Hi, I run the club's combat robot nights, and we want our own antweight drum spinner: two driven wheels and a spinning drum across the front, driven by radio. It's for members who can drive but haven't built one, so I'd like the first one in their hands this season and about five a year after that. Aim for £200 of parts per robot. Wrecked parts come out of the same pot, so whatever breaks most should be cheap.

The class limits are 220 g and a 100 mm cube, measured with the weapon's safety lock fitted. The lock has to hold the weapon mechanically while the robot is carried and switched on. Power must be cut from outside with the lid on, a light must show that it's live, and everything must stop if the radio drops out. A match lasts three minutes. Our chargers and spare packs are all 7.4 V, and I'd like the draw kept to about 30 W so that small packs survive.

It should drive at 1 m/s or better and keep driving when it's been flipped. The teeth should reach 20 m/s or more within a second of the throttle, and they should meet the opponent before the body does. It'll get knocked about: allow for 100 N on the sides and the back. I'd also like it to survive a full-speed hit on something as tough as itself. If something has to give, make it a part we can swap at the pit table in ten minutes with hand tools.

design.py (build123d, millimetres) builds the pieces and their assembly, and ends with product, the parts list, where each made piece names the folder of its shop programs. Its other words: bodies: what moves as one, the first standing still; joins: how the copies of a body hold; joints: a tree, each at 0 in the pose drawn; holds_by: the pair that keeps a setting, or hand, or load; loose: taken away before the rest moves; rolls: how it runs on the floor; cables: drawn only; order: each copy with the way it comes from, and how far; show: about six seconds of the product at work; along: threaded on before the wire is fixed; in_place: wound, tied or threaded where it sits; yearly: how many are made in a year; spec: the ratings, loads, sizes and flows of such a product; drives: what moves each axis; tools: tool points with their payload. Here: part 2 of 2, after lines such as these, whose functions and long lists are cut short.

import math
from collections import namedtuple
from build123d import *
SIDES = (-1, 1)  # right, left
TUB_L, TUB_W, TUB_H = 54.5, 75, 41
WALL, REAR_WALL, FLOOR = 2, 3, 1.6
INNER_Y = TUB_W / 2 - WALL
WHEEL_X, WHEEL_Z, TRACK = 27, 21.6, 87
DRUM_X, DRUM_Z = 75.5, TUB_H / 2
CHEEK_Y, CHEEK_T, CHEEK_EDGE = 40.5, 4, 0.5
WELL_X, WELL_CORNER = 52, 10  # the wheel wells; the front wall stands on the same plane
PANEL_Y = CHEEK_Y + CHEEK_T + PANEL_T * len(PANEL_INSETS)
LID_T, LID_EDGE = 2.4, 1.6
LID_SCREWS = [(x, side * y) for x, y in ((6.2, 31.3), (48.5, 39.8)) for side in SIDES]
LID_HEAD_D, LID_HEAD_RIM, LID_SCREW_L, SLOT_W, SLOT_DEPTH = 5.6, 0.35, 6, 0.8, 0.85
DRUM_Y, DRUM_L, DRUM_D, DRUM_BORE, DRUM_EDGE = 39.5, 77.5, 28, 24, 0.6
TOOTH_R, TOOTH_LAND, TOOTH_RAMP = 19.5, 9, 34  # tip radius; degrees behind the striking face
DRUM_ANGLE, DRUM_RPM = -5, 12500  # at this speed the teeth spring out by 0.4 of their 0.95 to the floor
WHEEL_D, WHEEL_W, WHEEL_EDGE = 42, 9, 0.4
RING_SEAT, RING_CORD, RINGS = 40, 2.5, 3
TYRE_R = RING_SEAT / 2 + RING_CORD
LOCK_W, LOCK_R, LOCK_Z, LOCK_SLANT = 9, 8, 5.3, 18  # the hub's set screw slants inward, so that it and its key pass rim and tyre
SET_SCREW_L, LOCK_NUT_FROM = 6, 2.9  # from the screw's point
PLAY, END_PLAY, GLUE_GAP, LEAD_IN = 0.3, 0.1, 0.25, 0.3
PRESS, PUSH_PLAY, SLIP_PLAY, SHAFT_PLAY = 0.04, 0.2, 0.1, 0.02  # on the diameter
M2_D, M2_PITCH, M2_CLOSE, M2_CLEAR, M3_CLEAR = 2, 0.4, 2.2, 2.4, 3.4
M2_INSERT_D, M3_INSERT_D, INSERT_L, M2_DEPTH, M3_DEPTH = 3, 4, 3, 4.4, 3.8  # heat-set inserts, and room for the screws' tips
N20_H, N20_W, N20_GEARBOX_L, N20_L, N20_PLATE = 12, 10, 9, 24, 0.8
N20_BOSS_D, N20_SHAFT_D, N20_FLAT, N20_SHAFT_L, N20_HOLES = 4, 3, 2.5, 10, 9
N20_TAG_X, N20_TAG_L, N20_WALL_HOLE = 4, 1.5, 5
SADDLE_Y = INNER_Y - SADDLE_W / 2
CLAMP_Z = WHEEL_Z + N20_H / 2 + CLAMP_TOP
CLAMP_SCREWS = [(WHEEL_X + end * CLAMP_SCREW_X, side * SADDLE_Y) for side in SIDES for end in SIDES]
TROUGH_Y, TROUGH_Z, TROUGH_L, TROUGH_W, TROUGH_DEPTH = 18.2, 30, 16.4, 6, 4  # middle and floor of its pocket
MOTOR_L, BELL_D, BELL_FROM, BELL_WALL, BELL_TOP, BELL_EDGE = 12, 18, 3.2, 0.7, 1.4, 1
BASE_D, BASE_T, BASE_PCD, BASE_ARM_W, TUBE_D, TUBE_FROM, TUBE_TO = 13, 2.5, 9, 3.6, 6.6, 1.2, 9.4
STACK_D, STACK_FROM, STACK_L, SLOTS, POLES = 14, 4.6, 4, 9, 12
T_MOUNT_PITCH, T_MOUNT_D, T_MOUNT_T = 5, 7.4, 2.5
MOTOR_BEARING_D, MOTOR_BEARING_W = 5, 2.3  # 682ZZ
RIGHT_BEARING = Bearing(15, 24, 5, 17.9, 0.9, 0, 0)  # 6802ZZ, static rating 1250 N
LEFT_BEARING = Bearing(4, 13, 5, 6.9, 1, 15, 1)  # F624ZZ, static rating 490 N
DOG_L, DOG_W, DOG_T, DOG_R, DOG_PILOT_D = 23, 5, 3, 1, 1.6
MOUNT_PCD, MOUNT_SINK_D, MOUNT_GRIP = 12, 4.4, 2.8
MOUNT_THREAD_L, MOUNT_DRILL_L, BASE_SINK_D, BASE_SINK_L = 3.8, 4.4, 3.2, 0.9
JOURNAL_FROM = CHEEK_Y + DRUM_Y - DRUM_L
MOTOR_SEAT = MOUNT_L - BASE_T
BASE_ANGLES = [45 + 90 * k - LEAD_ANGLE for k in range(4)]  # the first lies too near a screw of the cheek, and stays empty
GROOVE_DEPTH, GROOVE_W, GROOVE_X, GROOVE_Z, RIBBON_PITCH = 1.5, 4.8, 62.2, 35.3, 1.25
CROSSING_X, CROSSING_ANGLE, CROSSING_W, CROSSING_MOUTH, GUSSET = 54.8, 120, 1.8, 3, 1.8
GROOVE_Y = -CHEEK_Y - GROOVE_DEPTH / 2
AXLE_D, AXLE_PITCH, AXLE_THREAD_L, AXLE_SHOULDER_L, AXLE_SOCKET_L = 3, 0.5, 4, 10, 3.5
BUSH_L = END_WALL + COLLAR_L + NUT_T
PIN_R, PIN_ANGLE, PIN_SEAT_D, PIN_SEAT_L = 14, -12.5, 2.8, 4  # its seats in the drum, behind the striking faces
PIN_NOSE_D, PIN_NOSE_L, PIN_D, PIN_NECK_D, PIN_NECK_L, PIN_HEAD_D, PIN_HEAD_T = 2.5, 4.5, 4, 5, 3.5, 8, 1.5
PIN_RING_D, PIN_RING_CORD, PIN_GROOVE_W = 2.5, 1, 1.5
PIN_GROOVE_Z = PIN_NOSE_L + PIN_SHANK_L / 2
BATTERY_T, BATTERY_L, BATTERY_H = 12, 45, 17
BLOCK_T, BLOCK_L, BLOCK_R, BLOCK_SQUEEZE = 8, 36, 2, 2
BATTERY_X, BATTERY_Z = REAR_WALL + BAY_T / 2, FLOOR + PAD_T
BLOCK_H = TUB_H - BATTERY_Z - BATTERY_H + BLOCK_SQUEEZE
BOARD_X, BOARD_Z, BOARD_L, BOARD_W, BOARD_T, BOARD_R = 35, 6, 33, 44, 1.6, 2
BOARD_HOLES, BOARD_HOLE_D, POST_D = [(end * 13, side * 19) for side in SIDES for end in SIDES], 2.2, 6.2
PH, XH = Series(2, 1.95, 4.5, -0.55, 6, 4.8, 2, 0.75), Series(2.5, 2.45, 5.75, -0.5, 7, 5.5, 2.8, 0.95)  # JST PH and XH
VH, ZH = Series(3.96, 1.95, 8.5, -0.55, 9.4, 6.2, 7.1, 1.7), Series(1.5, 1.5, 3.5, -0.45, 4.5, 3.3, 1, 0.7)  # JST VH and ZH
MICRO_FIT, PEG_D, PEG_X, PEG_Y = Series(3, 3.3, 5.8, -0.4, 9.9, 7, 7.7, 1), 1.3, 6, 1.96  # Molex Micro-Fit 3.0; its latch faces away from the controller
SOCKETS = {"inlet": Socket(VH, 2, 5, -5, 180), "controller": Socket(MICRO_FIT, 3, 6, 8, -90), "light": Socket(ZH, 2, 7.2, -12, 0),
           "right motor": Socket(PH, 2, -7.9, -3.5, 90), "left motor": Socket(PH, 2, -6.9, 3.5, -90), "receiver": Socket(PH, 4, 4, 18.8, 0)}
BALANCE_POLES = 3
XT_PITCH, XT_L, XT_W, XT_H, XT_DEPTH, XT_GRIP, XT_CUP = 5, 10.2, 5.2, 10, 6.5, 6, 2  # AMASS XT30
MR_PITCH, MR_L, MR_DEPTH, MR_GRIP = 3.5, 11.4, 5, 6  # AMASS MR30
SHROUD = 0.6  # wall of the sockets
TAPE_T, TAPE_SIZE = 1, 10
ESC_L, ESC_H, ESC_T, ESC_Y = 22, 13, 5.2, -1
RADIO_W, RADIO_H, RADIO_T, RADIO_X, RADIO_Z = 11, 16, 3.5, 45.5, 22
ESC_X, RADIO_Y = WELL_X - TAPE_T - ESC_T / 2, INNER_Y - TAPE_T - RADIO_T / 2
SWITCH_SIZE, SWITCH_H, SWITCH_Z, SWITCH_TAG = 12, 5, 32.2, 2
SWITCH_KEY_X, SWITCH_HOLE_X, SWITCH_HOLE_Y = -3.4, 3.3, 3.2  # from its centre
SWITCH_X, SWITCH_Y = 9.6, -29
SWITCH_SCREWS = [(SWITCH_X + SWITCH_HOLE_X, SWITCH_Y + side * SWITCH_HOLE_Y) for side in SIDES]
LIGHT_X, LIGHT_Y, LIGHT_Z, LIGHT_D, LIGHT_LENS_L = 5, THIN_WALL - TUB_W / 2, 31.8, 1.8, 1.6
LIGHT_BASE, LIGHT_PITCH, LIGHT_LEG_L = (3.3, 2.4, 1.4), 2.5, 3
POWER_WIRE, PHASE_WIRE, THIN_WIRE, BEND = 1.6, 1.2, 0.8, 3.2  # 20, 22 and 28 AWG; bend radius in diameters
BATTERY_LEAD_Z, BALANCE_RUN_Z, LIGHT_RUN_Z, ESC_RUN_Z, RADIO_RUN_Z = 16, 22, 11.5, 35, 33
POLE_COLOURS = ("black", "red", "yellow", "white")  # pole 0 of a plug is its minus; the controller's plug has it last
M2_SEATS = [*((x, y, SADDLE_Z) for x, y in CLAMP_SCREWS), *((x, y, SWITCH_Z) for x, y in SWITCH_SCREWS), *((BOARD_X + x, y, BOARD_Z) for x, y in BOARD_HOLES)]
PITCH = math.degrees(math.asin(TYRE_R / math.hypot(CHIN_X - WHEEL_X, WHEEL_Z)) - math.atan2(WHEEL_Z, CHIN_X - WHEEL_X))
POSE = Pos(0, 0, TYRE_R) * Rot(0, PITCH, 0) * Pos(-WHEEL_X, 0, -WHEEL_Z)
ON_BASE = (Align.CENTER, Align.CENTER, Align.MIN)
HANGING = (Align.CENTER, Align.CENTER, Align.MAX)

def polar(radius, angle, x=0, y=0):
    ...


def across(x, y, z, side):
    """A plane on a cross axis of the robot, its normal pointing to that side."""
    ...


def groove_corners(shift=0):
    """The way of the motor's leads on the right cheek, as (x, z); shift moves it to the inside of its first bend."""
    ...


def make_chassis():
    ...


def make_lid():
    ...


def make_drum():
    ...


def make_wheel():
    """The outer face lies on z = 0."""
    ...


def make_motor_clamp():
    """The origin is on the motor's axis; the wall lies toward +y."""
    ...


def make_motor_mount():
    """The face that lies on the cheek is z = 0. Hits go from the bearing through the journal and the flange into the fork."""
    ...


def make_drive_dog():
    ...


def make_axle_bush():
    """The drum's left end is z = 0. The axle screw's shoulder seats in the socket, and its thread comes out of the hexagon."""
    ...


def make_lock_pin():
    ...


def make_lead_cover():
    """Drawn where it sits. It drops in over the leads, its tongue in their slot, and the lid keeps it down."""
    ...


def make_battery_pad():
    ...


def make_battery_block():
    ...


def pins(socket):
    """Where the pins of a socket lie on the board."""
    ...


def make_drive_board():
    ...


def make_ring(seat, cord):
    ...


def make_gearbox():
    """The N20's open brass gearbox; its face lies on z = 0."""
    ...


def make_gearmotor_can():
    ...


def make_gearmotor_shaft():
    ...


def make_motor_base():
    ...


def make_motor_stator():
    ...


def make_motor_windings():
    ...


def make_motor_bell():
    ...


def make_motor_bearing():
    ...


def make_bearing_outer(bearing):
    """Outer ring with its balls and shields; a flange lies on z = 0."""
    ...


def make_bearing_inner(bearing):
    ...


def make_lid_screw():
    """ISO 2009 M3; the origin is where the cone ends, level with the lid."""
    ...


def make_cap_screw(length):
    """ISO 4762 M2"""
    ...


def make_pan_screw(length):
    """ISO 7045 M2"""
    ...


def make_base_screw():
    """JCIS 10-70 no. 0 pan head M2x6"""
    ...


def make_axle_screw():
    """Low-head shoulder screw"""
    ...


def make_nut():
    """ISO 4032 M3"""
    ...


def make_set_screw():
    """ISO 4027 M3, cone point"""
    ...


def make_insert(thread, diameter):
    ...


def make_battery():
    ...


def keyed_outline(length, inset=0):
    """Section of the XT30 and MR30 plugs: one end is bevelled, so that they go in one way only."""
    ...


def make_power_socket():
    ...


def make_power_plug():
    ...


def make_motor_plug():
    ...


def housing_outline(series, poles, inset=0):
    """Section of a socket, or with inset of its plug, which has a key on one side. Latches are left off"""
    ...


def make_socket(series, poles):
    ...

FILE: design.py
def make_plug(series, poles):
    with BuildPart() as plug:
        extrude(housing_outline(series, poles, SHROUD - PRESS / 2), PLAY - series.depth)
        extrude(housing_outline(series, poles), series.grip)
    return plug.part


def make_controller():
    """Sleeved brushless controller; the mouth of its MR30 socket lies on z = 0."""
    with BuildPart() as controller:
        with Locations((0, 0, -MR_DEPTH)):
            Box(ESC_H, ESC_T, ESC_L, align=HANGING)
        fillet(controller.edges().filter_by(Axis.Z), 1.2)
        extrude(keyed_outline(MR_L), -MR_DEPTH - 1)
        extrude(keyed_outline(MR_L, SHROUD), -MR_DEPTH, mode=Mode.SUBTRACT)
    return controller.part


def make_receiver():
    with BuildPart() as receiver:
        Box(RADIO_W, RADIO_T, RADIO_H)
        fillet(receiver.edges().filter_by(Axis.Z), 0.5)
        with Locations((RADIO_W / 2 - 1.8, 0, RADIO_H / 2)):
            Box(3, 3, 4, align=ON_BASE)  # ceramic aerial
    return receiver.part


def make_foam_tape():
    with BuildPart() as tape:
        Box(TAPE_SIZE, TAPE_SIZE, TAPE_T, align=ON_BASE)
    return tape.part


def make_switch():
    with BuildPart() as switch:
        with BuildSketch():
            RectangleRounded(SWITCH_SIZE, SWITCH_SIZE, 0.5)
        extrude(amount=SWITCH_H)
        with Locations(*[(SWITCH_HOLE_X, side * SWITCH_HOLE_Y) for side in SIDES]):
            Hole(1.1)
        with Locations(*[(SWITCH_SIZE / 2, side * SWITCH_HOLE_Y, SWITCH_H / 2) for side in SIDES]):
            Box(SWITCH_TAG, 2.4, 0.6, align=(Align.MIN, Align.CENTER, Align.CENTER))
        with Locations(across(SWITCH_KEY_X, -SWITCH_SIZE / 2, SWITCH_H / 2, -1)):
            CounterBoreHole(1, 2, 3, SWITCH_SIZE - 1)
    return switch.part


def make_switch_screw():
    """Its head bridges the two contacts when it is run home."""
    with BuildPart() as screw:
        Cylinder(1.9, 2, align=ON_BASE)
        Cylinder(1, 6, align=HANGING)
        with BuildSketch(Plane.XY.offset(2)):
            RegularPolygon(0.75, 6, major_radius=False)
        extrude(amount=-1.1, mode=Mode.SUBTRACT)
    return screw.part


def make_light():
    """1.8 mm LED; the shoulder round its lens lies on z = 0."""
    with BuildPart() as light:
        Cylinder(LIGHT_D / 2, LIGHT_LENS_L, align=ON_BASE)
        fillet(light.edges().group_by(Axis.Z)[-1], 0.85)
        Box(*LIGHT_BASE, align=HANGING)
        with GridLocations(LIGHT_PITCH, 0, 2, 1):
            Box(0.5, 0.5, LIGHT_BASE[2] + LIGHT_LEG_L, align=HANGING)
    return light.part


def on_board(x, y, angle=0, height=0):
    return Location((BOARD_X + x, y, BOARD_Z + BOARD_T + height), angle)


def socket_at(name):
    socket = SOCKETS[name]
    return POSE * on_board(socket.x, socket.y, socket.angle)


def plug_at(name):
    return socket_at(name) * Pos(0, 0, SOCKETS[name].series.height)


DRUM_AT = Location(across(DRUM_X, DRUM_Y, DRUM_Z, -1))
MOUNT_AT = Location(across(DRUM_X, -CHEEK_Y, DRUM_Z, 1))
MOTOR_AT = MOUNT_AT * Pos(0, 0, MOTOR_SEAT)
BELL_AT = MOTOR_AT * Rot(0, 0, -DRUM_ANGLE)
LEFT_BEARING_AT = Location(across(DRUM_X, CHEEK_Y, DRUM_Z, 1))
PIN_X, PIN_Z = polar(PIN_R, DRUM_ANGLE + PIN_ANGLE + 180, DRUM_X, DRUM_Z)
PIN_AT = Location(across(PIN_X, CHEEK_Y - PIN_NOSE_L, PIN_Z, 1))
# Both shafts stand with their flats down, where the set screws can be reached.
GEARMOTORS_AT = [Location(across(WHEEL_X, side * INNER_Y, WHEEL_Z, side)) * Rot(0, 0, 90 - side * 90) for side in SIDES]
WHEELS_AT = [at * Pos(0, 0, (TRACK + WHEEL_W) / 2 - INNER_Y) * Rot(0, 180, 0) for at in GEARMOTORS_AT]
LOCK_AT = Pos(0, N20_FLAT - N20_SHAFT_D / 2, LOCK_Z) * Rot(LOCK_SLANT - 90, 0, 0)
LOCKS_AT = [at * LOCK_AT for at in WHEELS_AT]
CONTROLLER_AT = Location(Plane((ESC_X, ESC_Y - ESC_L / 2 - MR_DEPTH, DRUM_Z), x_dir=(0, 0, 1), z_dir=(0, -1, 0)))
SWITCH_SCREW_AT = Location(across(SWITCH_X + SWITCH_KEY_X, SWITCH_Y - SWITCH_SIZE / 2 + 3, SWITCH_Z + SWITCH_H / 2, -1))
# The pack's XT30 pair stands on edge in the left trough, its balance plug in the right one.
POWER_AT = Location(Plane((WHEEL_X, TROUGH_Y - (XT_H + XT_GRIP) / 2, TROUGH_Z + XT_L / 2), x_dir=(0, 0, 1), z_dir=(0, 1, 0)))
BALANCE_AT = Location(Plane((WHEEL_X - XH.offset, XH.depth - TROUGH_Y - TROUGH_L / 2, TROUGH_Z + XH.pitch + XH.end), x_dir=(0, 0, 1), z_dir=(0, 1, 0)))

if __name__ == "__main__":
    wheel, tyre_ring, clamp, tape = make_wheel(), make_ring(RING_SEAT, RING_CORD), make_motor_clamp(), make_foam_tape()
    gearbox, can, shaft, motor_bearing = make_gearbox(), make_gearmotor_can(), make_gearmotor_shaft(), make_motor_bearing()
    lid_screw, cap_screw, dog_screw, set_screw, nut = make_lid_screw(), make_cap_screw(8), make_cap_screw(5), make_set_screw(), make_nut()
    board_screw, motor_screw, base_screw = make_pan_screw(5), make_pan_screw(6), make_base_screw()
    m3_insert, m2_insert = make_insert(3, M3_INSERT_D), make_insert(2, M2_INSERT_D)
    pair_socket, pair_plug = make_socket(PH, 2), make_plug(PH, 2)
    assembly = Compound(children=[
        POSE * make_chassis(),  # Chassis-1
        POSE * Pos(0, 0, TUB_H) * make_lid(),  # Lid-1
        *[POSE * Location((x, y, TUB_H + LID_T), math.copysign(45, y)) * lid_screw for x, y in LID_SCREWS],  # Lid screw
        *[POSE * Pos(x, y, TUB_H) * m3_insert for x, y in LID_SCREWS],  # Lid insert
        *[POSE * Pos(seat) * m2_insert for seat in M2_SEATS],  # Small insert
        *[POSE * at * gearbox for at in GEARMOTORS_AT],  # Gearbox
        *[POSE * at * can for at in GEARMOTORS_AT],  # Gearmotor can
        *[POSE * at * shaft for at in GEARMOTORS_AT],  # Gearmotor shaft
        *[POSE * Location((WHEEL_X, side * SADDLE_Y, WHEEL_Z), 90 - side * 90) * clamp for side in SIDES],  # Motor clamp
        *[POSE * Pos(x, y, CLAMP_Z) * cap_screw for x, y in CLAMP_SCREWS],  # Clamp screw
        *[POSE * at * wheel for at in WHEELS_AT],  # Wheel
        *[POSE * at * Pos(0, 0, LOCK_NUT_FROM) * Rot(0, 0, 30) * nut for at in LOCKS_AT],  # Wheel nut
        *[POSE * at * Pos(0, 0, SET_SCREW_L) * set_screw for at in LOCKS_AT],  # Set screw
        *[POSE * at * Pos(0, 0, WHEEL_W / 2 + k * RING_CORD) * tyre_ring for at in WHEELS_AT for k in (-1, 0, 1)],  # Tyre ring
        POSE * DRUM_AT * Rot(0, 0, DRUM_ANGLE) * make_drum(),  # Drum-1
        POSE * MOUNT_AT * make_motor_mount(),  # Motor mount-1
        *[POSE * MOUNT_AT * Pos(*polar(MOUNT_PCD / 2, 120 * k), -MOUNT_GRIP) * Rot(180, 0, 0) * motor_screw for k in range(3)],  # Motor screw
        POSE * MOUNT_AT * Pos(0, 0, JOURNAL_FROM) * make_bearing_outer(RIGHT_BEARING),  # Right bearing outer ring-1
        POSE * MOUNT_AT * Pos(0, 0, JOURNAL_FROM) * make_bearing_inner(RIGHT_BEARING),  # Right bearing inner ring-1
        POSE * MOTOR_AT * make_motor_base(),  # Motor base-1
        POSE * MOTOR_AT * make_motor_stator(),  # Motor stator-1
        POSE * MOTOR_AT * make_motor_windings(),  # Motor windings-1
        *[POSE * MOTOR_AT * Pos(0, 0, z) * motor_bearing for z in (TUBE_FROM, TUBE_TO - MOTOR_BEARING_W)],  # Motor bearing
        POSE * BELL_AT * make_motor_bell(),  # Motor bell-1
        *[POSE * MOUNT_AT * Pos(*polar(BASE_PCD / 2, angle), BASE_SINK_L) * Rot(180, 0, 0) * base_screw for angle in BASE_ANGLES[1:]],  # Base screw
        POSE * BELL_AT * Pos(0, 0, MOTOR_L) * make_drive_dog(),  # Drive dog-1
        *[POSE * BELL_AT * Pos(end * T_MOUNT_PITCH / 2, 0, MOTOR_L + DOG_T) * dog_screw for end in SIDES],  # Dog screw
        POSE * LEFT_BEARING_AT * make_bearing_outer(LEFT_BEARING),  # Bearing outer ring-1
        POSE * LEFT_BEARING_AT * make_bearing_inner(LEFT_BEARING),  # Bearing inner ring-1
        POSE * DRUM_AT * make_axle_bush(),  # Axle bush-1
        POSE * DRUM_AT * Pos(0, 0, AXLE_SOCKET_L - AXLE_SHOULDER_L) * Rot(180, 0, 0) * make_axle_screw(),  # Axle screw-1
        POSE * PIN_AT * make_lock_pin(),  # Lock pin-1
        POSE * PIN_AT * Pos(0, 0, PIN_GROOVE_Z) * make_ring(PIN_RING_D, PIN_RING_CORD),  # Pin ring-1
        POSE * make_lead_cover(),  # Lead cover-1
        POSE * Pos(BATTERY_X, 0, FLOOR) * make_battery_pad(),  # Battery pad-1
        POSE * Pos(BATTERY_X, 0, BATTERY_Z) * make_battery(),  # Battery-1
        POSE * Pos(BATTERY_X - BLOCK_T / 2, 0, TUB_H - BLOCK_H / 2) * Location(Plane.YZ) * make_battery_block(),  # Battery block-1
        POSE * POWER_AT * make_power_socket(),  # Power socket-1
        POSE * POWER_AT * Pos(0, 0, XT_H) * make_power_plug(),  # Power plug-1
        POSE * BALANCE_AT * make_plug(XH, BALANCE_POLES),  # Balance plug-1
        POSE * Pos(BOARD_X, 0, BOARD_Z) * make_drive_board(),  # Drive board-1
        *[POSE * on_board(x, y) * board_screw for x, y in BOARD_HOLES],  # Board screw
        socket_at("inlet") * make_socket(VH, 2),  # Inlet socket-1
        plug_at("inlet") * make_plug(VH, 2),  # Inlet plug-1
        socket_at("controller") * make_socket(MICRO_FIT, 3),  # Controller socket-1
        plug_at("controller") * make_plug(MICRO_FIT, 3),  # Controller plug-1
        socket_at("light") * make_socket(ZH, 2),  # Light socket-1
        plug_at("light") * make_plug(ZH, 2),  # Light plug-1
        *[socket_at(name) * pair_socket for name in ("right motor", "left motor")],  # Pair socket
        *[plug_at(name) * pair_plug for name in ("right motor", "left motor")],  # Pair plug
        socket_at("receiver") * make_socket(PH, 4),  # Receiver socket-1
        plug_at("receiver") * make_plug(PH, 4),  # Receiver plug-1
        POSE * CONTROLLER_AT * make_controller(),  # Drum controller-1
        POSE * CONTROLLER_AT * make_motor_plug(),  # Motor plug-1
        POSE * Pos(RADIO_X, RADIO_Y, RADIO_Z) * make_receiver(),  # Receiver-1
        POSE * Location((WELL_X, ESC_Y, DRUM_Z), (0, -90, 0)) * tape,  # Foam tape-1
        POSE * Location(across(RADIO_X, INNER_Y, RADIO_Z, -1)) * tape,  # Foam tape-2
        POSE * Pos(SWITCH_X, SWITCH_Y, SWITCH_Z) * make_switch(),  # Power switch-1
        POSE * SWITCH_SCREW_AT * make_switch_screw(),  # Switch contact-1
        *[POSE * Pos(x, y, SWITCH_Z + SWITCH_H) * cap_screw for x, y in SWITCH_SCREWS],  # Switch screw
        POSE * Location(across(LIGHT_X, LIGHT_Y, LIGHT_Z, -1)) * make_light(),  # Power light-1
    ])


def place(x, y, z):
    """A place on the robot, as it stands on the floor."""
    return list((POSE * Pos(x, y, z)).position)


def way(x, y, z):
    return list(Vector(x, y, z).rotate(Axis.Y, PITCH))


def copies(piece, count, first=1):
    return [f"{piece}-{k}" for k in range(first, first + count)]


def lead(d, colour, *corners):
    """A silicone wire along straight runs, with a bend at each corner."""
    corners = [Vector(c) for c in corners]
    runs = [(b - a).normalized() for a, b in zip(corners, corners[1:])]
    through = [(corners[0], runs[0])]
    for corner, before, after in zip(corners[1:], runs, runs[1:]):
        reach = BEND * d * math.tan(math.radians(before.get_angle(after)) / 2)
        through += [(corner - before * reach, before), (corner + after * reach, after)]
    through.append((corners[-1], runs[-1]))
    return {"d": d, "finish": f"{colour} rubber", "through": [["frame", place(*p), way(*w)] for p, w in through]}


def into_plug(name, pole, z):
    """The last two corners of a lead: above that pole of a plug on the board at height z, and in it."""
    socket = SOCKETS[name]
    x, y = pins(socket)[pole]
    return (BOARD_X + x, y, z), (BOARD_X + x, y, BOARD_Z + BOARD_T + socket.series.height + socket.series.grip)


def power_cup(pole, along):
    return (POWER_AT * Pos(SIDES[pole] * XT_PITCH / 2, 0, along)).position


def switch_tag(side):
    return Vector(SWITCH_X + (SWITCH_SIZE + SWITCH_TAG) / 2, SWITCH_Y + side * SWITCH_HOLE_Y, SWITCH_Z + SWITCH_H / 2)


def battery_lead(pole):
    """Up the left rear corner and round to the XT30, with slack to lift that over the rim."""
    cup, x, y = power_cup(pole, XT_H + XT_GRIP + XT_CUP), BATTERY_X + 3 - 3 * pole, INNER_Y - 2
    return lead(POWER_WIRE, POLE_COLOURS[pole], (x, BATTERY_L / 2, BATTERY_LEAD_Z), (x, y, BATTERY_LEAD_Z), (x, y, cup.Z), (cup.X, y, cup.Z), cup)


def balance_lead(pole):
    """Back over the pack to the plug that lies in the right trough, and is used only to charge."""
    end = (BALANCE_AT * Pos((pole - 1) * XH.pitch, 0, XH.grip)).position
    x, y, low, high = BATTERY_X + 4.8, BATTERY_L / 2 + 2.7 + pole, BATTERY_LEAD_Z - pole, BALANCE_RUN_Z + pole
    return lead(THIN_WIRE, ("black", "blue", "red")[pole], (x, BATTERY_L / 2, low), (x, y, low), (x, y, high), (x, 12, high), (end.X, -5, end.Z), end)


def harness_leads():
    """From the XT30: minus straight to the inlet plug, plus through the switch."""
    minus, plus, inner, outer = power_cup(0, -XT_CUP), power_cup(1, -XT_CUP), switch_tag(1), switch_tag(-1)
    return [lead(POWER_WIRE, "black", minus, minus + (0, -3.5, 0), *into_plug("inlet", 0, minus.Z)),
            lead(POWER_WIRE, "red", plus, plus + (0, -3.5, 0), (inner.X, -6, plus.Z), (inner.X, -18, inner.Z), inner + (0, 1.2, 0)),
            lead(POWER_WIRE, "red", outer + (SWITCH_TAG / 2, 0, 0), outer + (18, 0, 0), *into_plug("inlet", 1, outer.Z))]


def controller_lead(pole):
    """Minus, plus and throttle."""
    end = ESC_Y + ESC_L / 2
    y, z = end + 5.5 + 3 * pole, DRUM_Z + 4 - 4 * pole
    return lead((POWER_WIRE, POWER_WIRE, THIN_WIRE)[pole], POLE_COLOURS[pole], (ESC_X, end, z), (ESC_X, y, z), (ESC_X, y, ESC_RUN_Z), *into_plug("controller", -1 - pole, ESC_RUN_Z))


def light_lead(pole):
    """Down the right rear corner and under the gearmotor, out of the pack's way."""
    x, y, z = LIGHT_X + SIDES[pole] * LIGHT_PITCH / 2, -27.7 + pole, LIGHT_RUN_Z + pole
    return lead(THIN_WIRE, POLE_COLOURS[pole], (x, LIGHT_Y + LIGHT_BASE[2] + LIGHT_LEG_L, LIGHT_Z), (x, y, LIGHT_Z), (x, y, z), (BOARD_X - 2, -15.4, z), *into_plug("light", pole, z + 7 + 1.5 * pole))


def gearmotor_lead(side, socket, pole):
    tag = WHEEL_X, side * (INNER_Y - N20_L - N20_TAG_L), WHEEL_Z + SIDES[pole] * N20_TAG_X
    return lead(THIN_WIRE, POLE_COLOURS[pole], tag, *into_plug(socket, pole, WHEEL_Z + 1 + 3 * pole))


def receiver_lead(pole):
    x = RADIO_X - 4.2 + 1.5 * pole
    return lead(THIN_WIRE, POLE_COLOURS[pole], (x, RADIO_Y, RADIO_Z + RADIO_H / 2), (x, RADIO_Y, RADIO_RUN_Z), *into_plug("receiver", pole, RADIO_RUN_Z))


def phase_lead(phase):
    """From the windings through the mount's slot, along the covered groove, across the front wall, and in a slack loop to its plug."""
    groove = [(x, GROOVE_Y, z) for x, z in groove_corners((phase - 1) * RIBBON_PITCH)]
    (start_x, _, start_z), z = groove[0], groove[-1][2]
    x, y = polar(8.8 + 1.5 * phase, CROSSING_ANGLE, CROSSING_X, GROOVE_Y)
    loop_x, plug_y, plug_z = ESC_X - 8, ESC_Y - ESC_L / 2 - MR_DEPTH - MR_GRIP, DRUM_Z + MR_PITCH * (phase - 1)
    return lead(PHASE_WIRE, ("red", "yellow", "blue")[phase], (start_x, MOTOR_SEAT + STACK_FROM - 1 - CHEEK_Y, start_z), *groove,
                (x, y, z), (loop_x, y, z), (loop_x, y, plug_z), (ESC_X, y, plug_z), (ESC_X, plug_y, plug_z))


def tapped(places, start, stop):
    return [{"male": False, "d": M2_D, "pitch": M2_PITCH, "from": [x, y, start], "to": [x, y, stop]} for x, y in places]


PINK, YELLOW, ZINC_FLAKE = "#fac8ca plastic", "#f8f8c4 plastic", "#7e7e80 paint"
GEARMOTOR = "N20 DC gear motor 50:1, 6 V 0.7 A stall, 500 rpm at 7.4 V"
OUTRUNNER = "brushless outrunner motor 1404, 2750 KV, 7.4 V, 8 A peak"
F624, B6802 = "flanged ball bearing F624ZZ 4 x 13 x 5", "ball bearing 6802ZZ 15 x 24 x 5"
SCREW_SWITCH = "screw switch, mini power switch 25 V 40 A"
OUTRUNNER_PARTS = ["Motor base-1", "Motor stator-1", "Motor windings-1", *copies("Motor bearing", 2), "Motor bell-1"]
BOARD_PLUGS = ["Inlet", "Controller", "Light", "Receiver"]
UP, FRONT, LEFT, RIGHT = way(0, 0, 1), way(1, 0, 0), way(0, 1, 0), way(0, -1, 0)
TOOTH_TIP = place(*(DRUM_AT * Pos(*polar(TOOTH_R, DRUM_ANGLE), DRUM_L / 2)).position)

product = {
    "name": "Antweight drum spinner",
    "yearly": 5,
    "pieces": {
        "Chassis": {"folder": "chassis", "material": "ABS", "finish": PINK},
        "Lid": {"folder": "lid", "material": "ABS", "finish": PINK},
        "Drum": {"folder": "drum", "material": "PA12", "finish": YELLOW},
        "Wheel": {"folder": "wheel", "material": "ABS", "finish": YELLOW},
        "Motor clamp": {"folder": "motor_clamp", "material": "ABS", "finish": YELLOW},
        "Motor mount": {"folder": "motor_mount", "material": "aluminium 6061-T6", "finish": "aluminium",
                        "threads": tapped([polar(MOUNT_PCD / 2, 120 * k) for k in range(3)], 0, MOUNT_THREAD_L)},
        "Drive dog": {"folder": "drive_dog", "material": "aluminium 6061-T6", "finish": "aluminium"},
        "Axle bush": {"folder": "axle_bush", "material": "free-cutting steel 11SMnPb30", "finish": "zinc steel",
                      "threads": [{"male": False, "d": AXLE_D, "pitch": AXLE_PITCH, "from": [0, 0, AXLE_SOCKET_L], "to": [0, 0, BUSH_L]}]},
        "Lock pin": {"folder": "lock_pin", "material": "aluminium 6061-T6", "finish": "aluminium"},
        "Lead cover": {"folder": "lead_cover", "material": "ABS", "finish": PINK},
        "Battery pad": {"folder": "battery_pad", "material": "foam", "finish": "dark grey foam"},
        "Battery block": {"folder": "battery_block", "material": "foam", "finish": "dark grey foam"},
        "Drive board": {"folder": "drive_board", "material": "FR4", "finish": "green plastic"},
        "Tyre ring": {"bought": "nitrile tyre ring 38 x 2.5, stretched to 40", "material": "rubber NBR", "finish": "black rubber", "grams": 0.8},
        "Gearbox": {"bought": GEARMOTOR, "material": "brass", "finish": "brass", "grams": 3},
        "Gearmotor can": {"bought": GEARMOTOR, "material": "steel", "finish": "zinc steel", "grams": 5.5},
        "Gearmotor shaft": {"bought": GEARMOTOR, "material": "steel", "finish": "steel", "grams": 1},
        "Motor base": {"bought": OUTRUNNER, "material": "aluminium", "finish": "dark grey paint", "grams": 1.3,
                       "threads": tapped([polar(BASE_PCD / 2, angle) for angle in BASE_ANGLES], 0, BASE_T)},
        "Motor stator": {"bought": OUTRUNNER, "material": "steel", "finish": "steel", "grams": 1.9},
        "Motor windings": {"bought": OUTRUNNER, "material": "copper", "finish": "copper", "grams": 1.6},
        "Motor bearing": {"bought": OUTRUNNER, "material": "steel", "finish": "steel", "grams": 0.2},
        "Motor bell": {"bought": OUTRUNNER, "material": "steel", "finish": "blackened steel", "grams": 4,
                       "threads": tapped([(end * T_MOUNT_PITCH / 2, 0) for end in SIDES], MOTOR_L, MOTOR_L - T_MOUNT_T)},
        "Right bearing outer ring": {"bought": B6802, "material": "steel", "finish": "steel", "grams": 4.6},
        "Right bearing inner ring": {"bought": B6802, "material": "steel", "finish": "steel", "grams": 2.4},
        "Bearing outer ring": {"bought": F624, "material": "steel", "finish": "steel", "grams": 2.6},
        "Bearing inner ring": {"bought": F624, "material": "steel", "finish": "steel", "grams": 0.8},
        "Axle screw": {"bought": f"low-head shoulder screw {LEFT_BEARING.bore} x {AXLE_SHOULDER_L}, M{AXLE_D} thread", "material": "steel", "finish": ZINC_FLAKE, "grams": 1.4,
                       "threads": [{"male": True, "d": AXLE_D, "pitch": AXLE_PITCH, "from": [0, 0, -AXLE_SHOULDER_L], "to": [0, 0, -AXLE_SHOULDER_L - AXLE_THREAD_L]}]},
        "Base screw": {"bought": "small-head pan screw JCIS 10-70 M2x6", "material": "steel", "finish": "blackened steel", "grams": 0.15,
                       "threads": [{"male": True, "d": M2_D, "pitch": M2_PITCH, "from": [0, 0, 0], "to": [0, 0, -6]}]},
        "Dog screw": {"bought": "ISO4762 M2x5"},
        "Pin ring": {"bought": f"ORING {PIN_RING_D}x{PIN_RING_CORD}", "material": "rubber NBR", "finish": "black rubber"},
        "Wheel nut": {"bought": "ISO4032 M3"},
        "Set screw": {"bought": f"cone-point set screw ISO 4027 M3x{SET_SCREW_L}", "material": "steel", "finish": "blackened steel", "grams": 0.2,
                      "threads": [{"male": True, "d": 3, "pitch": 0.5, "from": [0, 0, 0], "to": [0, 0, -SET_SCREW_L]}]},
        "Lid screw": {"bought": f"slotted countersunk screw ISO 2009 M3x{LID_SCREW_L}", "material": "steel", "finish": ZINC_FLAKE, "grams": 0.4,
                      "threads": [{"male": True, "d": 3, "pitch": 0.5, "from": [0, 0, 1.5 - LID_HEAD_D / 2], "to": [0, 0, LID_HEAD_RIM - LID_SCREW_L]}]},
        "Lid insert": {"bought": f"INSERT M3x{INSERT_L}"},
        "Small insert": {"bought": f"INSERT M2x{INSERT_L}"},
        "Clamp screw": {"bought": "ISO4762 M2x8"},
        "Switch screw": {"bought": "ISO4762 M2x8"},
        "Motor screw": {"bought": "ISO7045 M2x6"},
        "Board screw": {"bought": "ISO7045 M2x5"},
        "Battery": {"bought": "LiPo battery pack 2S 7.4 V 300 mAh 45C", "material": "lithium polymer", "finish": "#26282b plastic", "grams": 18},
        "Drum controller": {"bought": "brushless motor controller (ESC) 7.4 V 12 A, reversible, with current limit and MR30 socket", "material": "FR4", "finish": "blue plastic", "grams": 3.5},
        "Receiver": {"bought": "2.4 GHz serial radio receiver 5 V 0.5 W with ceramic aerial and failsafe", "material": "FR4", "finish": "black plastic", "grams": 1.2},
        "Foam tape": {"bought": "double-sided foam tape 10 x 10 x 1", "material": "foam", "finish": "grey foam", "grams": 0.05},
        "Power switch": {"bought": SCREW_SWITCH, "material": "PA6", "finish": "#2a2d30 plastic", "grams": 1.8,
                         "threads": [{"male": False, "d": 2, "pitch": 0.4, "from": [SWITCH_KEY_X, 3 - SWITCH_SIZE / 2, SWITCH_H / 2], "to": [SWITCH_KEY_X, SWITCH_SIZE / 2 - 1, SWITCH_H / 2]}]},
        "Switch contact": {"bought": SCREW_SWITCH, "material": "steel", "finish": "blackened steel", "grams": 0.3,
                           "threads": [{"male": True, "d": 2, "pitch": 0.4, "from": [0, 0, 0], "to": [0, 0, -6]}]},
        "Power light": {"bought": "red LED 1.8 mm, 20 mA", "material": "epoxy", "finish": "#b01020 plastic", "grams": 0.05},
        "Power socket": {"bought": "XT30U-M cable socket 15 A", "material": "PA6", "finish": "#e8b400 plastic", "grams": 0.7},
        "Power plug": {"bought": "XT30U-F plug 15 A", "material": "PA6", "finish": "#e8b400 plastic", "grams": 0.8},
        "Inlet socket": {"bought": "JST VH socket B2P-VH 10 A", "material": "PA6", "finish": "white plastic", "grams": 0.6},
        "Inlet plug": {"bought": "JST VH plug VHR-2N 10 A", "material": "PA6", "finish": "white plastic", "grams": 0.8},
        "Controller socket": {"bought": "Molex Micro-Fit socket 43650-0315 8.5 A", "material": "PA6", "finish": "black plastic", "grams": 0.7},
        "Controller plug": {"bought": "Molex Micro-Fit plug 43645-0300 8.5 A", "material": "PA6", "finish": "black plastic", "grams": 0.7},
        "Light socket": {"bought": "JST ZH socket B2B-ZR 1 A", "material": "PA6", "finish": "white plastic", "grams": 0.07},
        "Light plug": {"bought": "JST ZH plug ZHR-2 1 A", "material": "PA6", "finish": "white plastic", "grams": 0.05},
        "Motor plug": {"bought": "MR30 plug, 3 poles 15 A", "material": "PA6", "finish": "#e8b400 plastic", "grams": 0.9},
        "Pair socket": {"bought": "JST PH socket B2B-PH-K 2 A", "material": "PA6", "finish": "white plastic", "grams": 0.12},
        "Pair plug": {"bought": "JST PH plug PHR-2 2 A", "material": "PA6", "finish": "white plastic", "grams": 0.1},
        "Receiver socket": {"bought": "JST PH socket B4B-PH-K 2 A", "material": "PA6", "finish": "white plastic", "grams": 0.22},
        "Receiver plug": {"bought": "JST PH plug PHR-4 2 A", "material": "PA6", "finish": "white plastic", "grams": 0.2},
        "Balance plug": {"bought": "JST XH plug XHP-3 3 A", "material": "PA6", "finish": "white plastic", "grams": 0.3},
    },
    "bodies": {
        "frame": ["Chassis-1"],
        "right wheel": ["Wheel-1", "Gearmotor shaft-1", "Wheel nut-1", "Set screw-1", *copies("Tyre ring", RINGS)],
        "left wheel": ["Wheel-2", "Gearmotor shaft-2", "Wheel nut-2", "Set screw-2", *copies("Tyre ring", RINGS, RINGS + 1)],
        "drum": ["Drum-1", "Motor bell-1", "Drive dog-1", *copies("Dog screw", 2), "Right bearing outer ring-1", "Axle bush-1", "Axle screw-1", "Bearing inner ring-1"],
        "lock pin": ["Lock pin-1", "Pin ring-1"],
        "switch contact": ["Switch contact-1"],
    },
    # The fixing screws and nuts go in with a thread locker that suits plastics.
    "joins": [
        # The inserts are knurled, and melted into their holes
        *[[insert, "Chassis-1", "press"] for insert in copies("Lid insert", 4) + copies("Small insert", 10)],
        # The tyres are O-rings, which grip by their stretch
        *[[ring, f"Wheel-{k // RINGS + 1}", "press"] for k, ring in enumerate(copies("Tyre ring", 2 * RINGS))],
        ["Right bearing outer ring-1", "Drum-1", "press"],
        ["Axle bush-1", "Drum-1", "glue"],
        ["Bearing outer ring-1", "Chassis-1", "press"],
        ["Battery pad-1", "Chassis-1", "glue"],
        ["Battery block-1", "Lid-1", "glue"],
        ["Power light-1", "Chassis-1", "glue"],
        # The tape sticks by its own adhesive
        *[[tape, "Chassis-1", "glue"] for tape in copies("Foam tape", 2)],
        ["Drum controller-1", "Foam tape-1", "glue"],
        ["Receiver-1", "Foam tape-2", "glue"],
        # The plugs hold by their sprung contacts, and pull out by hand
        ["Motor plug-1", "Drum controller-1", "press"],
        ["Power plug-1", "Power socket-1", "press"],
        *[join for kind, k in [(kind, 1) for kind in BOARD_PLUGS] + [("Pair", 1), ("Pair", 2)]
          for join in ([f"{kind} socket-{k}", "Drive board-1", "solder"], [f"{kind} plug-{k}", f"{kind} socket-{k}", "press"])],
        # The pack's plugs only lie in their troughs, and the lid shuts them in
        ["Power socket-1", "Motor clamp-2", "rests"],
    ],
    "joints": [
        {"name": "right wheel", "type": "hinge", "on": "frame", "moves": "right wheel", "at": place(WHEEL_X, -INNER_Y, WHEEL_Z), "axis": LEFT},
        {"name": "left wheel", "type": "hinge", "on": "frame", "moves": "left wheel", "at": place(WHEEL_X, INNER_Y, WHEEL_Z), "axis": LEFT},
        {"name": "drum", "type": "hinge", "on": "frame", "moves": "drum", "at": place(DRUM_X, 0, DRUM_Z), "axis": RIGHT},
        {"name": "power switch", "type": "screw", "on": "frame", "moves": "switch contact", "at": place(*SWITCH_SCREW_AT.position), "axis": RIGHT,
         "pitch": 0.4, "range": [0, 720], "holds_by": ["Switch contact-1", "Power switch-1"]},
        # The pin is in while the robot is carried and switched on; it is pulled last, and stays with the driver
        {"name": "lock pin", "type": "slide", "on": "frame", "moves": "lock pin", "at": place(*PIN_AT.position), "axis": LEFT,
         "range": [0, 15], "loose": True, "holds_by": ["Pin ring-1", "Chassis-1"]},
    ],

    "drives": [
        {"joint": "right wheel", "by": ["Gearmotor can-1", "Gearmotor shaft-1"], "rated": 0.015, "peak": 0.06, "speed": 3000},
        {"joint": "left wheel", "by": ["Gearmotor can-2", "Gearmotor shaft-2"], "rated": 0.015, "peak": 0.06, "speed": 3000},
        {"joint": "drum", "by": ["Motor stator-1", "Motor bell-1"], "rated": 0.008, "peak": 0.008, "speed": 6 * DRUM_RPM},
    ],
    "tools": [{"on": "Drum-1", "at": TOOTH_TIP, "payload_kg": 0}],
    "rolls": {"along": [1, 0, 0], "wheels": [["right wheel", *copies("Tyre ring", RINGS)], ["left wheel", *copies("Tyre ring", RINGS, RINGS + 1)]]},
    # Rails
    #   7.4 V, 4 A peak: battery (13 A) -> XT30 -> screw switch -> JST VH inlet -> 8 A fuse and cut-off on the board. Opening the switch cuts every drive.
    #     The XT30 socket is the only one that the pack fits. At 6 V a detector turns off the cut-off's transistor (12 A), which also feeds
    #     the detector: it stays off until the switch is opened and closed again. The processor reads this rail through a divider
    #     and sends it to the transmitter, which warns of a flat pack. The pack is charged outside, through its balance plug.
    #   5 V, 0.1 A: regulator on the board, for the receiver.
    #   3.3 V, 0.03 A: second regulator, for the processor, the bridges' logic and the light; the receiver's serial port has the same level.
    # Loads
    #   Drum motor: three phase leads and an MR30 plug to the 12 A controller, whose supply and throttle come from the board by one Micro-Fit plug.
    #     The controller holds the motor to 2.3 A, 8 N mm, through the 0.9 s of a spin-up, which keeps the robot to 30 W with both wheels stalled.
    #     16 N mm would tip the inverted robot onto its teeth.
    #     The processor caps the throttle at DRUM_RPM, which takes about 1.5 A.
    #   Wheel motors, 0.85 A each at stall: a pair and a JST PH plug each, to a DRV8837 bridge (1.8 A) on the board.
    #   Receiver: four leads to the processor's serial port; on loss of signal the processor stops all three motors.
    #   Power light: a pair and a JST ZH plug to the 3.3 V rail, through a resistor on the board.
    "cables": [
        *[run(pole) for run in (battery_lead, light_lead) for pole in range(2)],
        *harness_leads(),
        *[gearmotor_lead(side, socket, pole) for side, socket in zip(SIDES, ("right motor", "left motor")) for pole in range(2)],
        *[run(pole) for run in (balance_lead, controller_lead, phase_lead) for pole in range(3)],
        *[receiver_lead(pole) for pole in range(4)],
    ],
    "order": [
        {"put": ["Chassis-1"]},
        {"put": copies("Lid insert", 4) + copies("Small insert", 10), "from": UP, "travel": 40},
        {"put": ["Bearing outer ring-1", "Bearing inner ring-1"], "from": RIGHT, "travel": 10},
        {"group": "board", "steps": [
            {"put": ["Drive board-1"]},
            {"put": [f"{kind} socket-1" for kind in BOARD_PLUGS] + copies("Pair socket", 2), "from": UP, "travel": 10},
        ]},
        {"put": ["@board"], "from": UP, "travel": 45},
        {"put": copies("Board screw", 4), "from": UP, "travel": 45},
        {"put": ["Power light-1"], "path": [way(0, 12, 0), way(0, 0, 20)]},
        {"put": ["Light plug-1"], "from": UP, "travel": 35},
        *[{"put": [f"Gearbox-{k}", f"Gearmotor can-{k}", f"Gearmotor shaft-{k}"], "path": [way(0, -side * 11, 0), way(0, 0, 30)]} for k, side in zip((1, 2), SIDES)],
        {"put": copies("Pair plug", 2), "from": UP, "travel": 35},
        {"put": copies("Motor clamp", 2), "from": UP, "travel": 20},
        {"put": copies("Clamp screw", 4), "from": UP, "travel": 25},
        {"put": ["Power switch-1", "Switch contact-1"], "path": [way(0, 10, 0), way(0, 0, 15)]},
        {"put": copies("Switch screw", 2), "from": UP, "travel": 20},
        {"put": copies("Foam tape", 2), "from": UP, "travel": 30},
        {"put": ["Drum controller-1"], "path": [way(-0.5, 0, 0), way(0, 0, 30)]},
        {"put": ["Receiver-1"], "path": [way(0, -2, 0), way(0, 0, 30)]},
        # The motor's plug is passed through the bearing before the mount goes in, and its leads lie in the mount's slot
        {"group": "motor", "steps": [
            {"put": ["Motor mount-1"]},
            {"put": ["Right bearing outer ring-1", "Right bearing inner ring-1"], "from": LEFT, "travel": 10},
            {"put": OUTRUNNER_PARTS, "from": LEFT, "travel": 10},
            {"put": copies("Base screw", 3), "from": RIGHT, "travel": 10},
            {"put": ["Drive dog-1"], "from": LEFT, "travel": 10},
            {"put": copies("Dog screw", 2), "from": LEFT, "travel": 10},
        ]},
        {"group": "drum", "steps": [
            {"put": ["Drum-1"]},
            {"put": ["Axle bush-1"], "from": LEFT, "travel": 10},
            {"put": ["@motor"], "from": RIGHT, "travel": 25},
        ]},
        {"put": ["@drum"], "from": FRONT, "travel": 45},
        {"put": copies("Motor screw", 3), "from": RIGHT, "travel": 15},
        {"put": ["Axle screw-1"], "from": LEFT, "travel": 20},
        # The leads drop into their slot from above, with the plug on them
        {"put": ["Motor plug-1"], "path": [way(0, -6, 0), way(0, 0, 30)]},
        {"put": ["Lead cover-1"], "from": UP, "travel": 25},
        {"group": "lock pin", "steps": [{"put": ["Lock pin-1"]}, {"put": ["Pin ring-1"], "in_place": "opened"}]},
        {"put": ["@lock pin"], "from": LEFT, "travel": 15},
        # Each wheel gets its tyre on the bench, and its set screw is tightened from below
        *[step for k, side, lock in zip((1, 2), SIDES, LOCKS_AT) for step in (
            {"group": f"wheel {k}", "steps": [
                {"put": [f"Wheel-{k}"]},
                {"put": [f"Wheel nut-{k}"], "from": way(*-lock.y_axis.direction), "travel": 12},
                {"put": [f"Set screw-{k}"], "from": way(*lock.z_axis.direction), "travel": 25},
                *[{"put": [ring], "in_place": "opened"} for ring in copies("Tyre ring", RINGS, RINGS * (k - 1) + 1)],
            ]},
            {"put": [f"@wheel {k}"], "from": way(0, side, 0), "travel": 15},
        )],
        {"put": [f"{kind} plug-1" for kind in ("Inlet", "Controller", "Receiver")], "from": UP, "travel": 35},
        {"put": ["Battery pad-1"], "from": UP, "travel": 45},
        {"put": ["Battery-1"], "from": UP, "travel": 45},
        {"put": ["Balance plug-1"], "from": UP, "travel": 15},
        # The XT30 is joined above the rim, and then laid in
        {"group": "power plugs", "steps": [{"put": ["Power socket-1"]}, {"put": ["Power plug-1"], "from": LEFT, "travel": 10}]},
        {"put": ["@power plugs"], "from": UP, "travel": 15},
        {"group": "lid", "steps": [{"put": ["Lid-1"]}, {"put": ["Battery block-1"], "from": way(0, 0, -1), "travel": 10}]},
        {"put": ["@lid"], "from": UP, "travel": 30},
        {"put": copies("Lid screw", 4), "from": UP, "travel": 12},
    ],
    "show": [
        {"light": True, "seconds": 0.4},
        {"move": {"lock pin": 6}, "seconds": 0.5},
        {"move": {"drum": 540}, "seconds": 1.2},
        {"move": {"drum": 2700, "roll": 120}, "seconds": 1.6, "steady": True},
        {"move": {"drum": 4320, "roll": 40}, "seconds": 1.2, "steady": True},
        {"move": {"drum": 6480, "roll": 160}, "seconds": 1.6, "steady": True},
    ],
    "spec": {"size": [DRUM_X + TOOTH_R, (TRACK + WHEEL_W) / 2 + PANEL_Y + PIN_NECK_L + PIN_HEAD_T, 2 * TYRE_R], "grams": 175, "volts": 7.4, "watts": 30, "run_hours": 0.05,
             # The peak of a full bite at top speed on an opponent as springy as the drum, and knocks on a cheek's nose and on the rear wall.
             # Bites over 450 N bend the drum for good: it is the wearing part, and four screws change it
             "loads": [{"on": "Drum-1", "newtons": 700, "way": way(0, 0, -1), "at": TOOTH_TIP},
                       {"on": "Chassis-1", "newtons": 100, "way": LEFT, "at": place(DRUM_X, -PANEL_Y, DRUM_Z)},
                       {"on": "Chassis-1", "newtons": 100, "way": FRONT, "at": place(0, 0, DRUM_Z)}]},
}
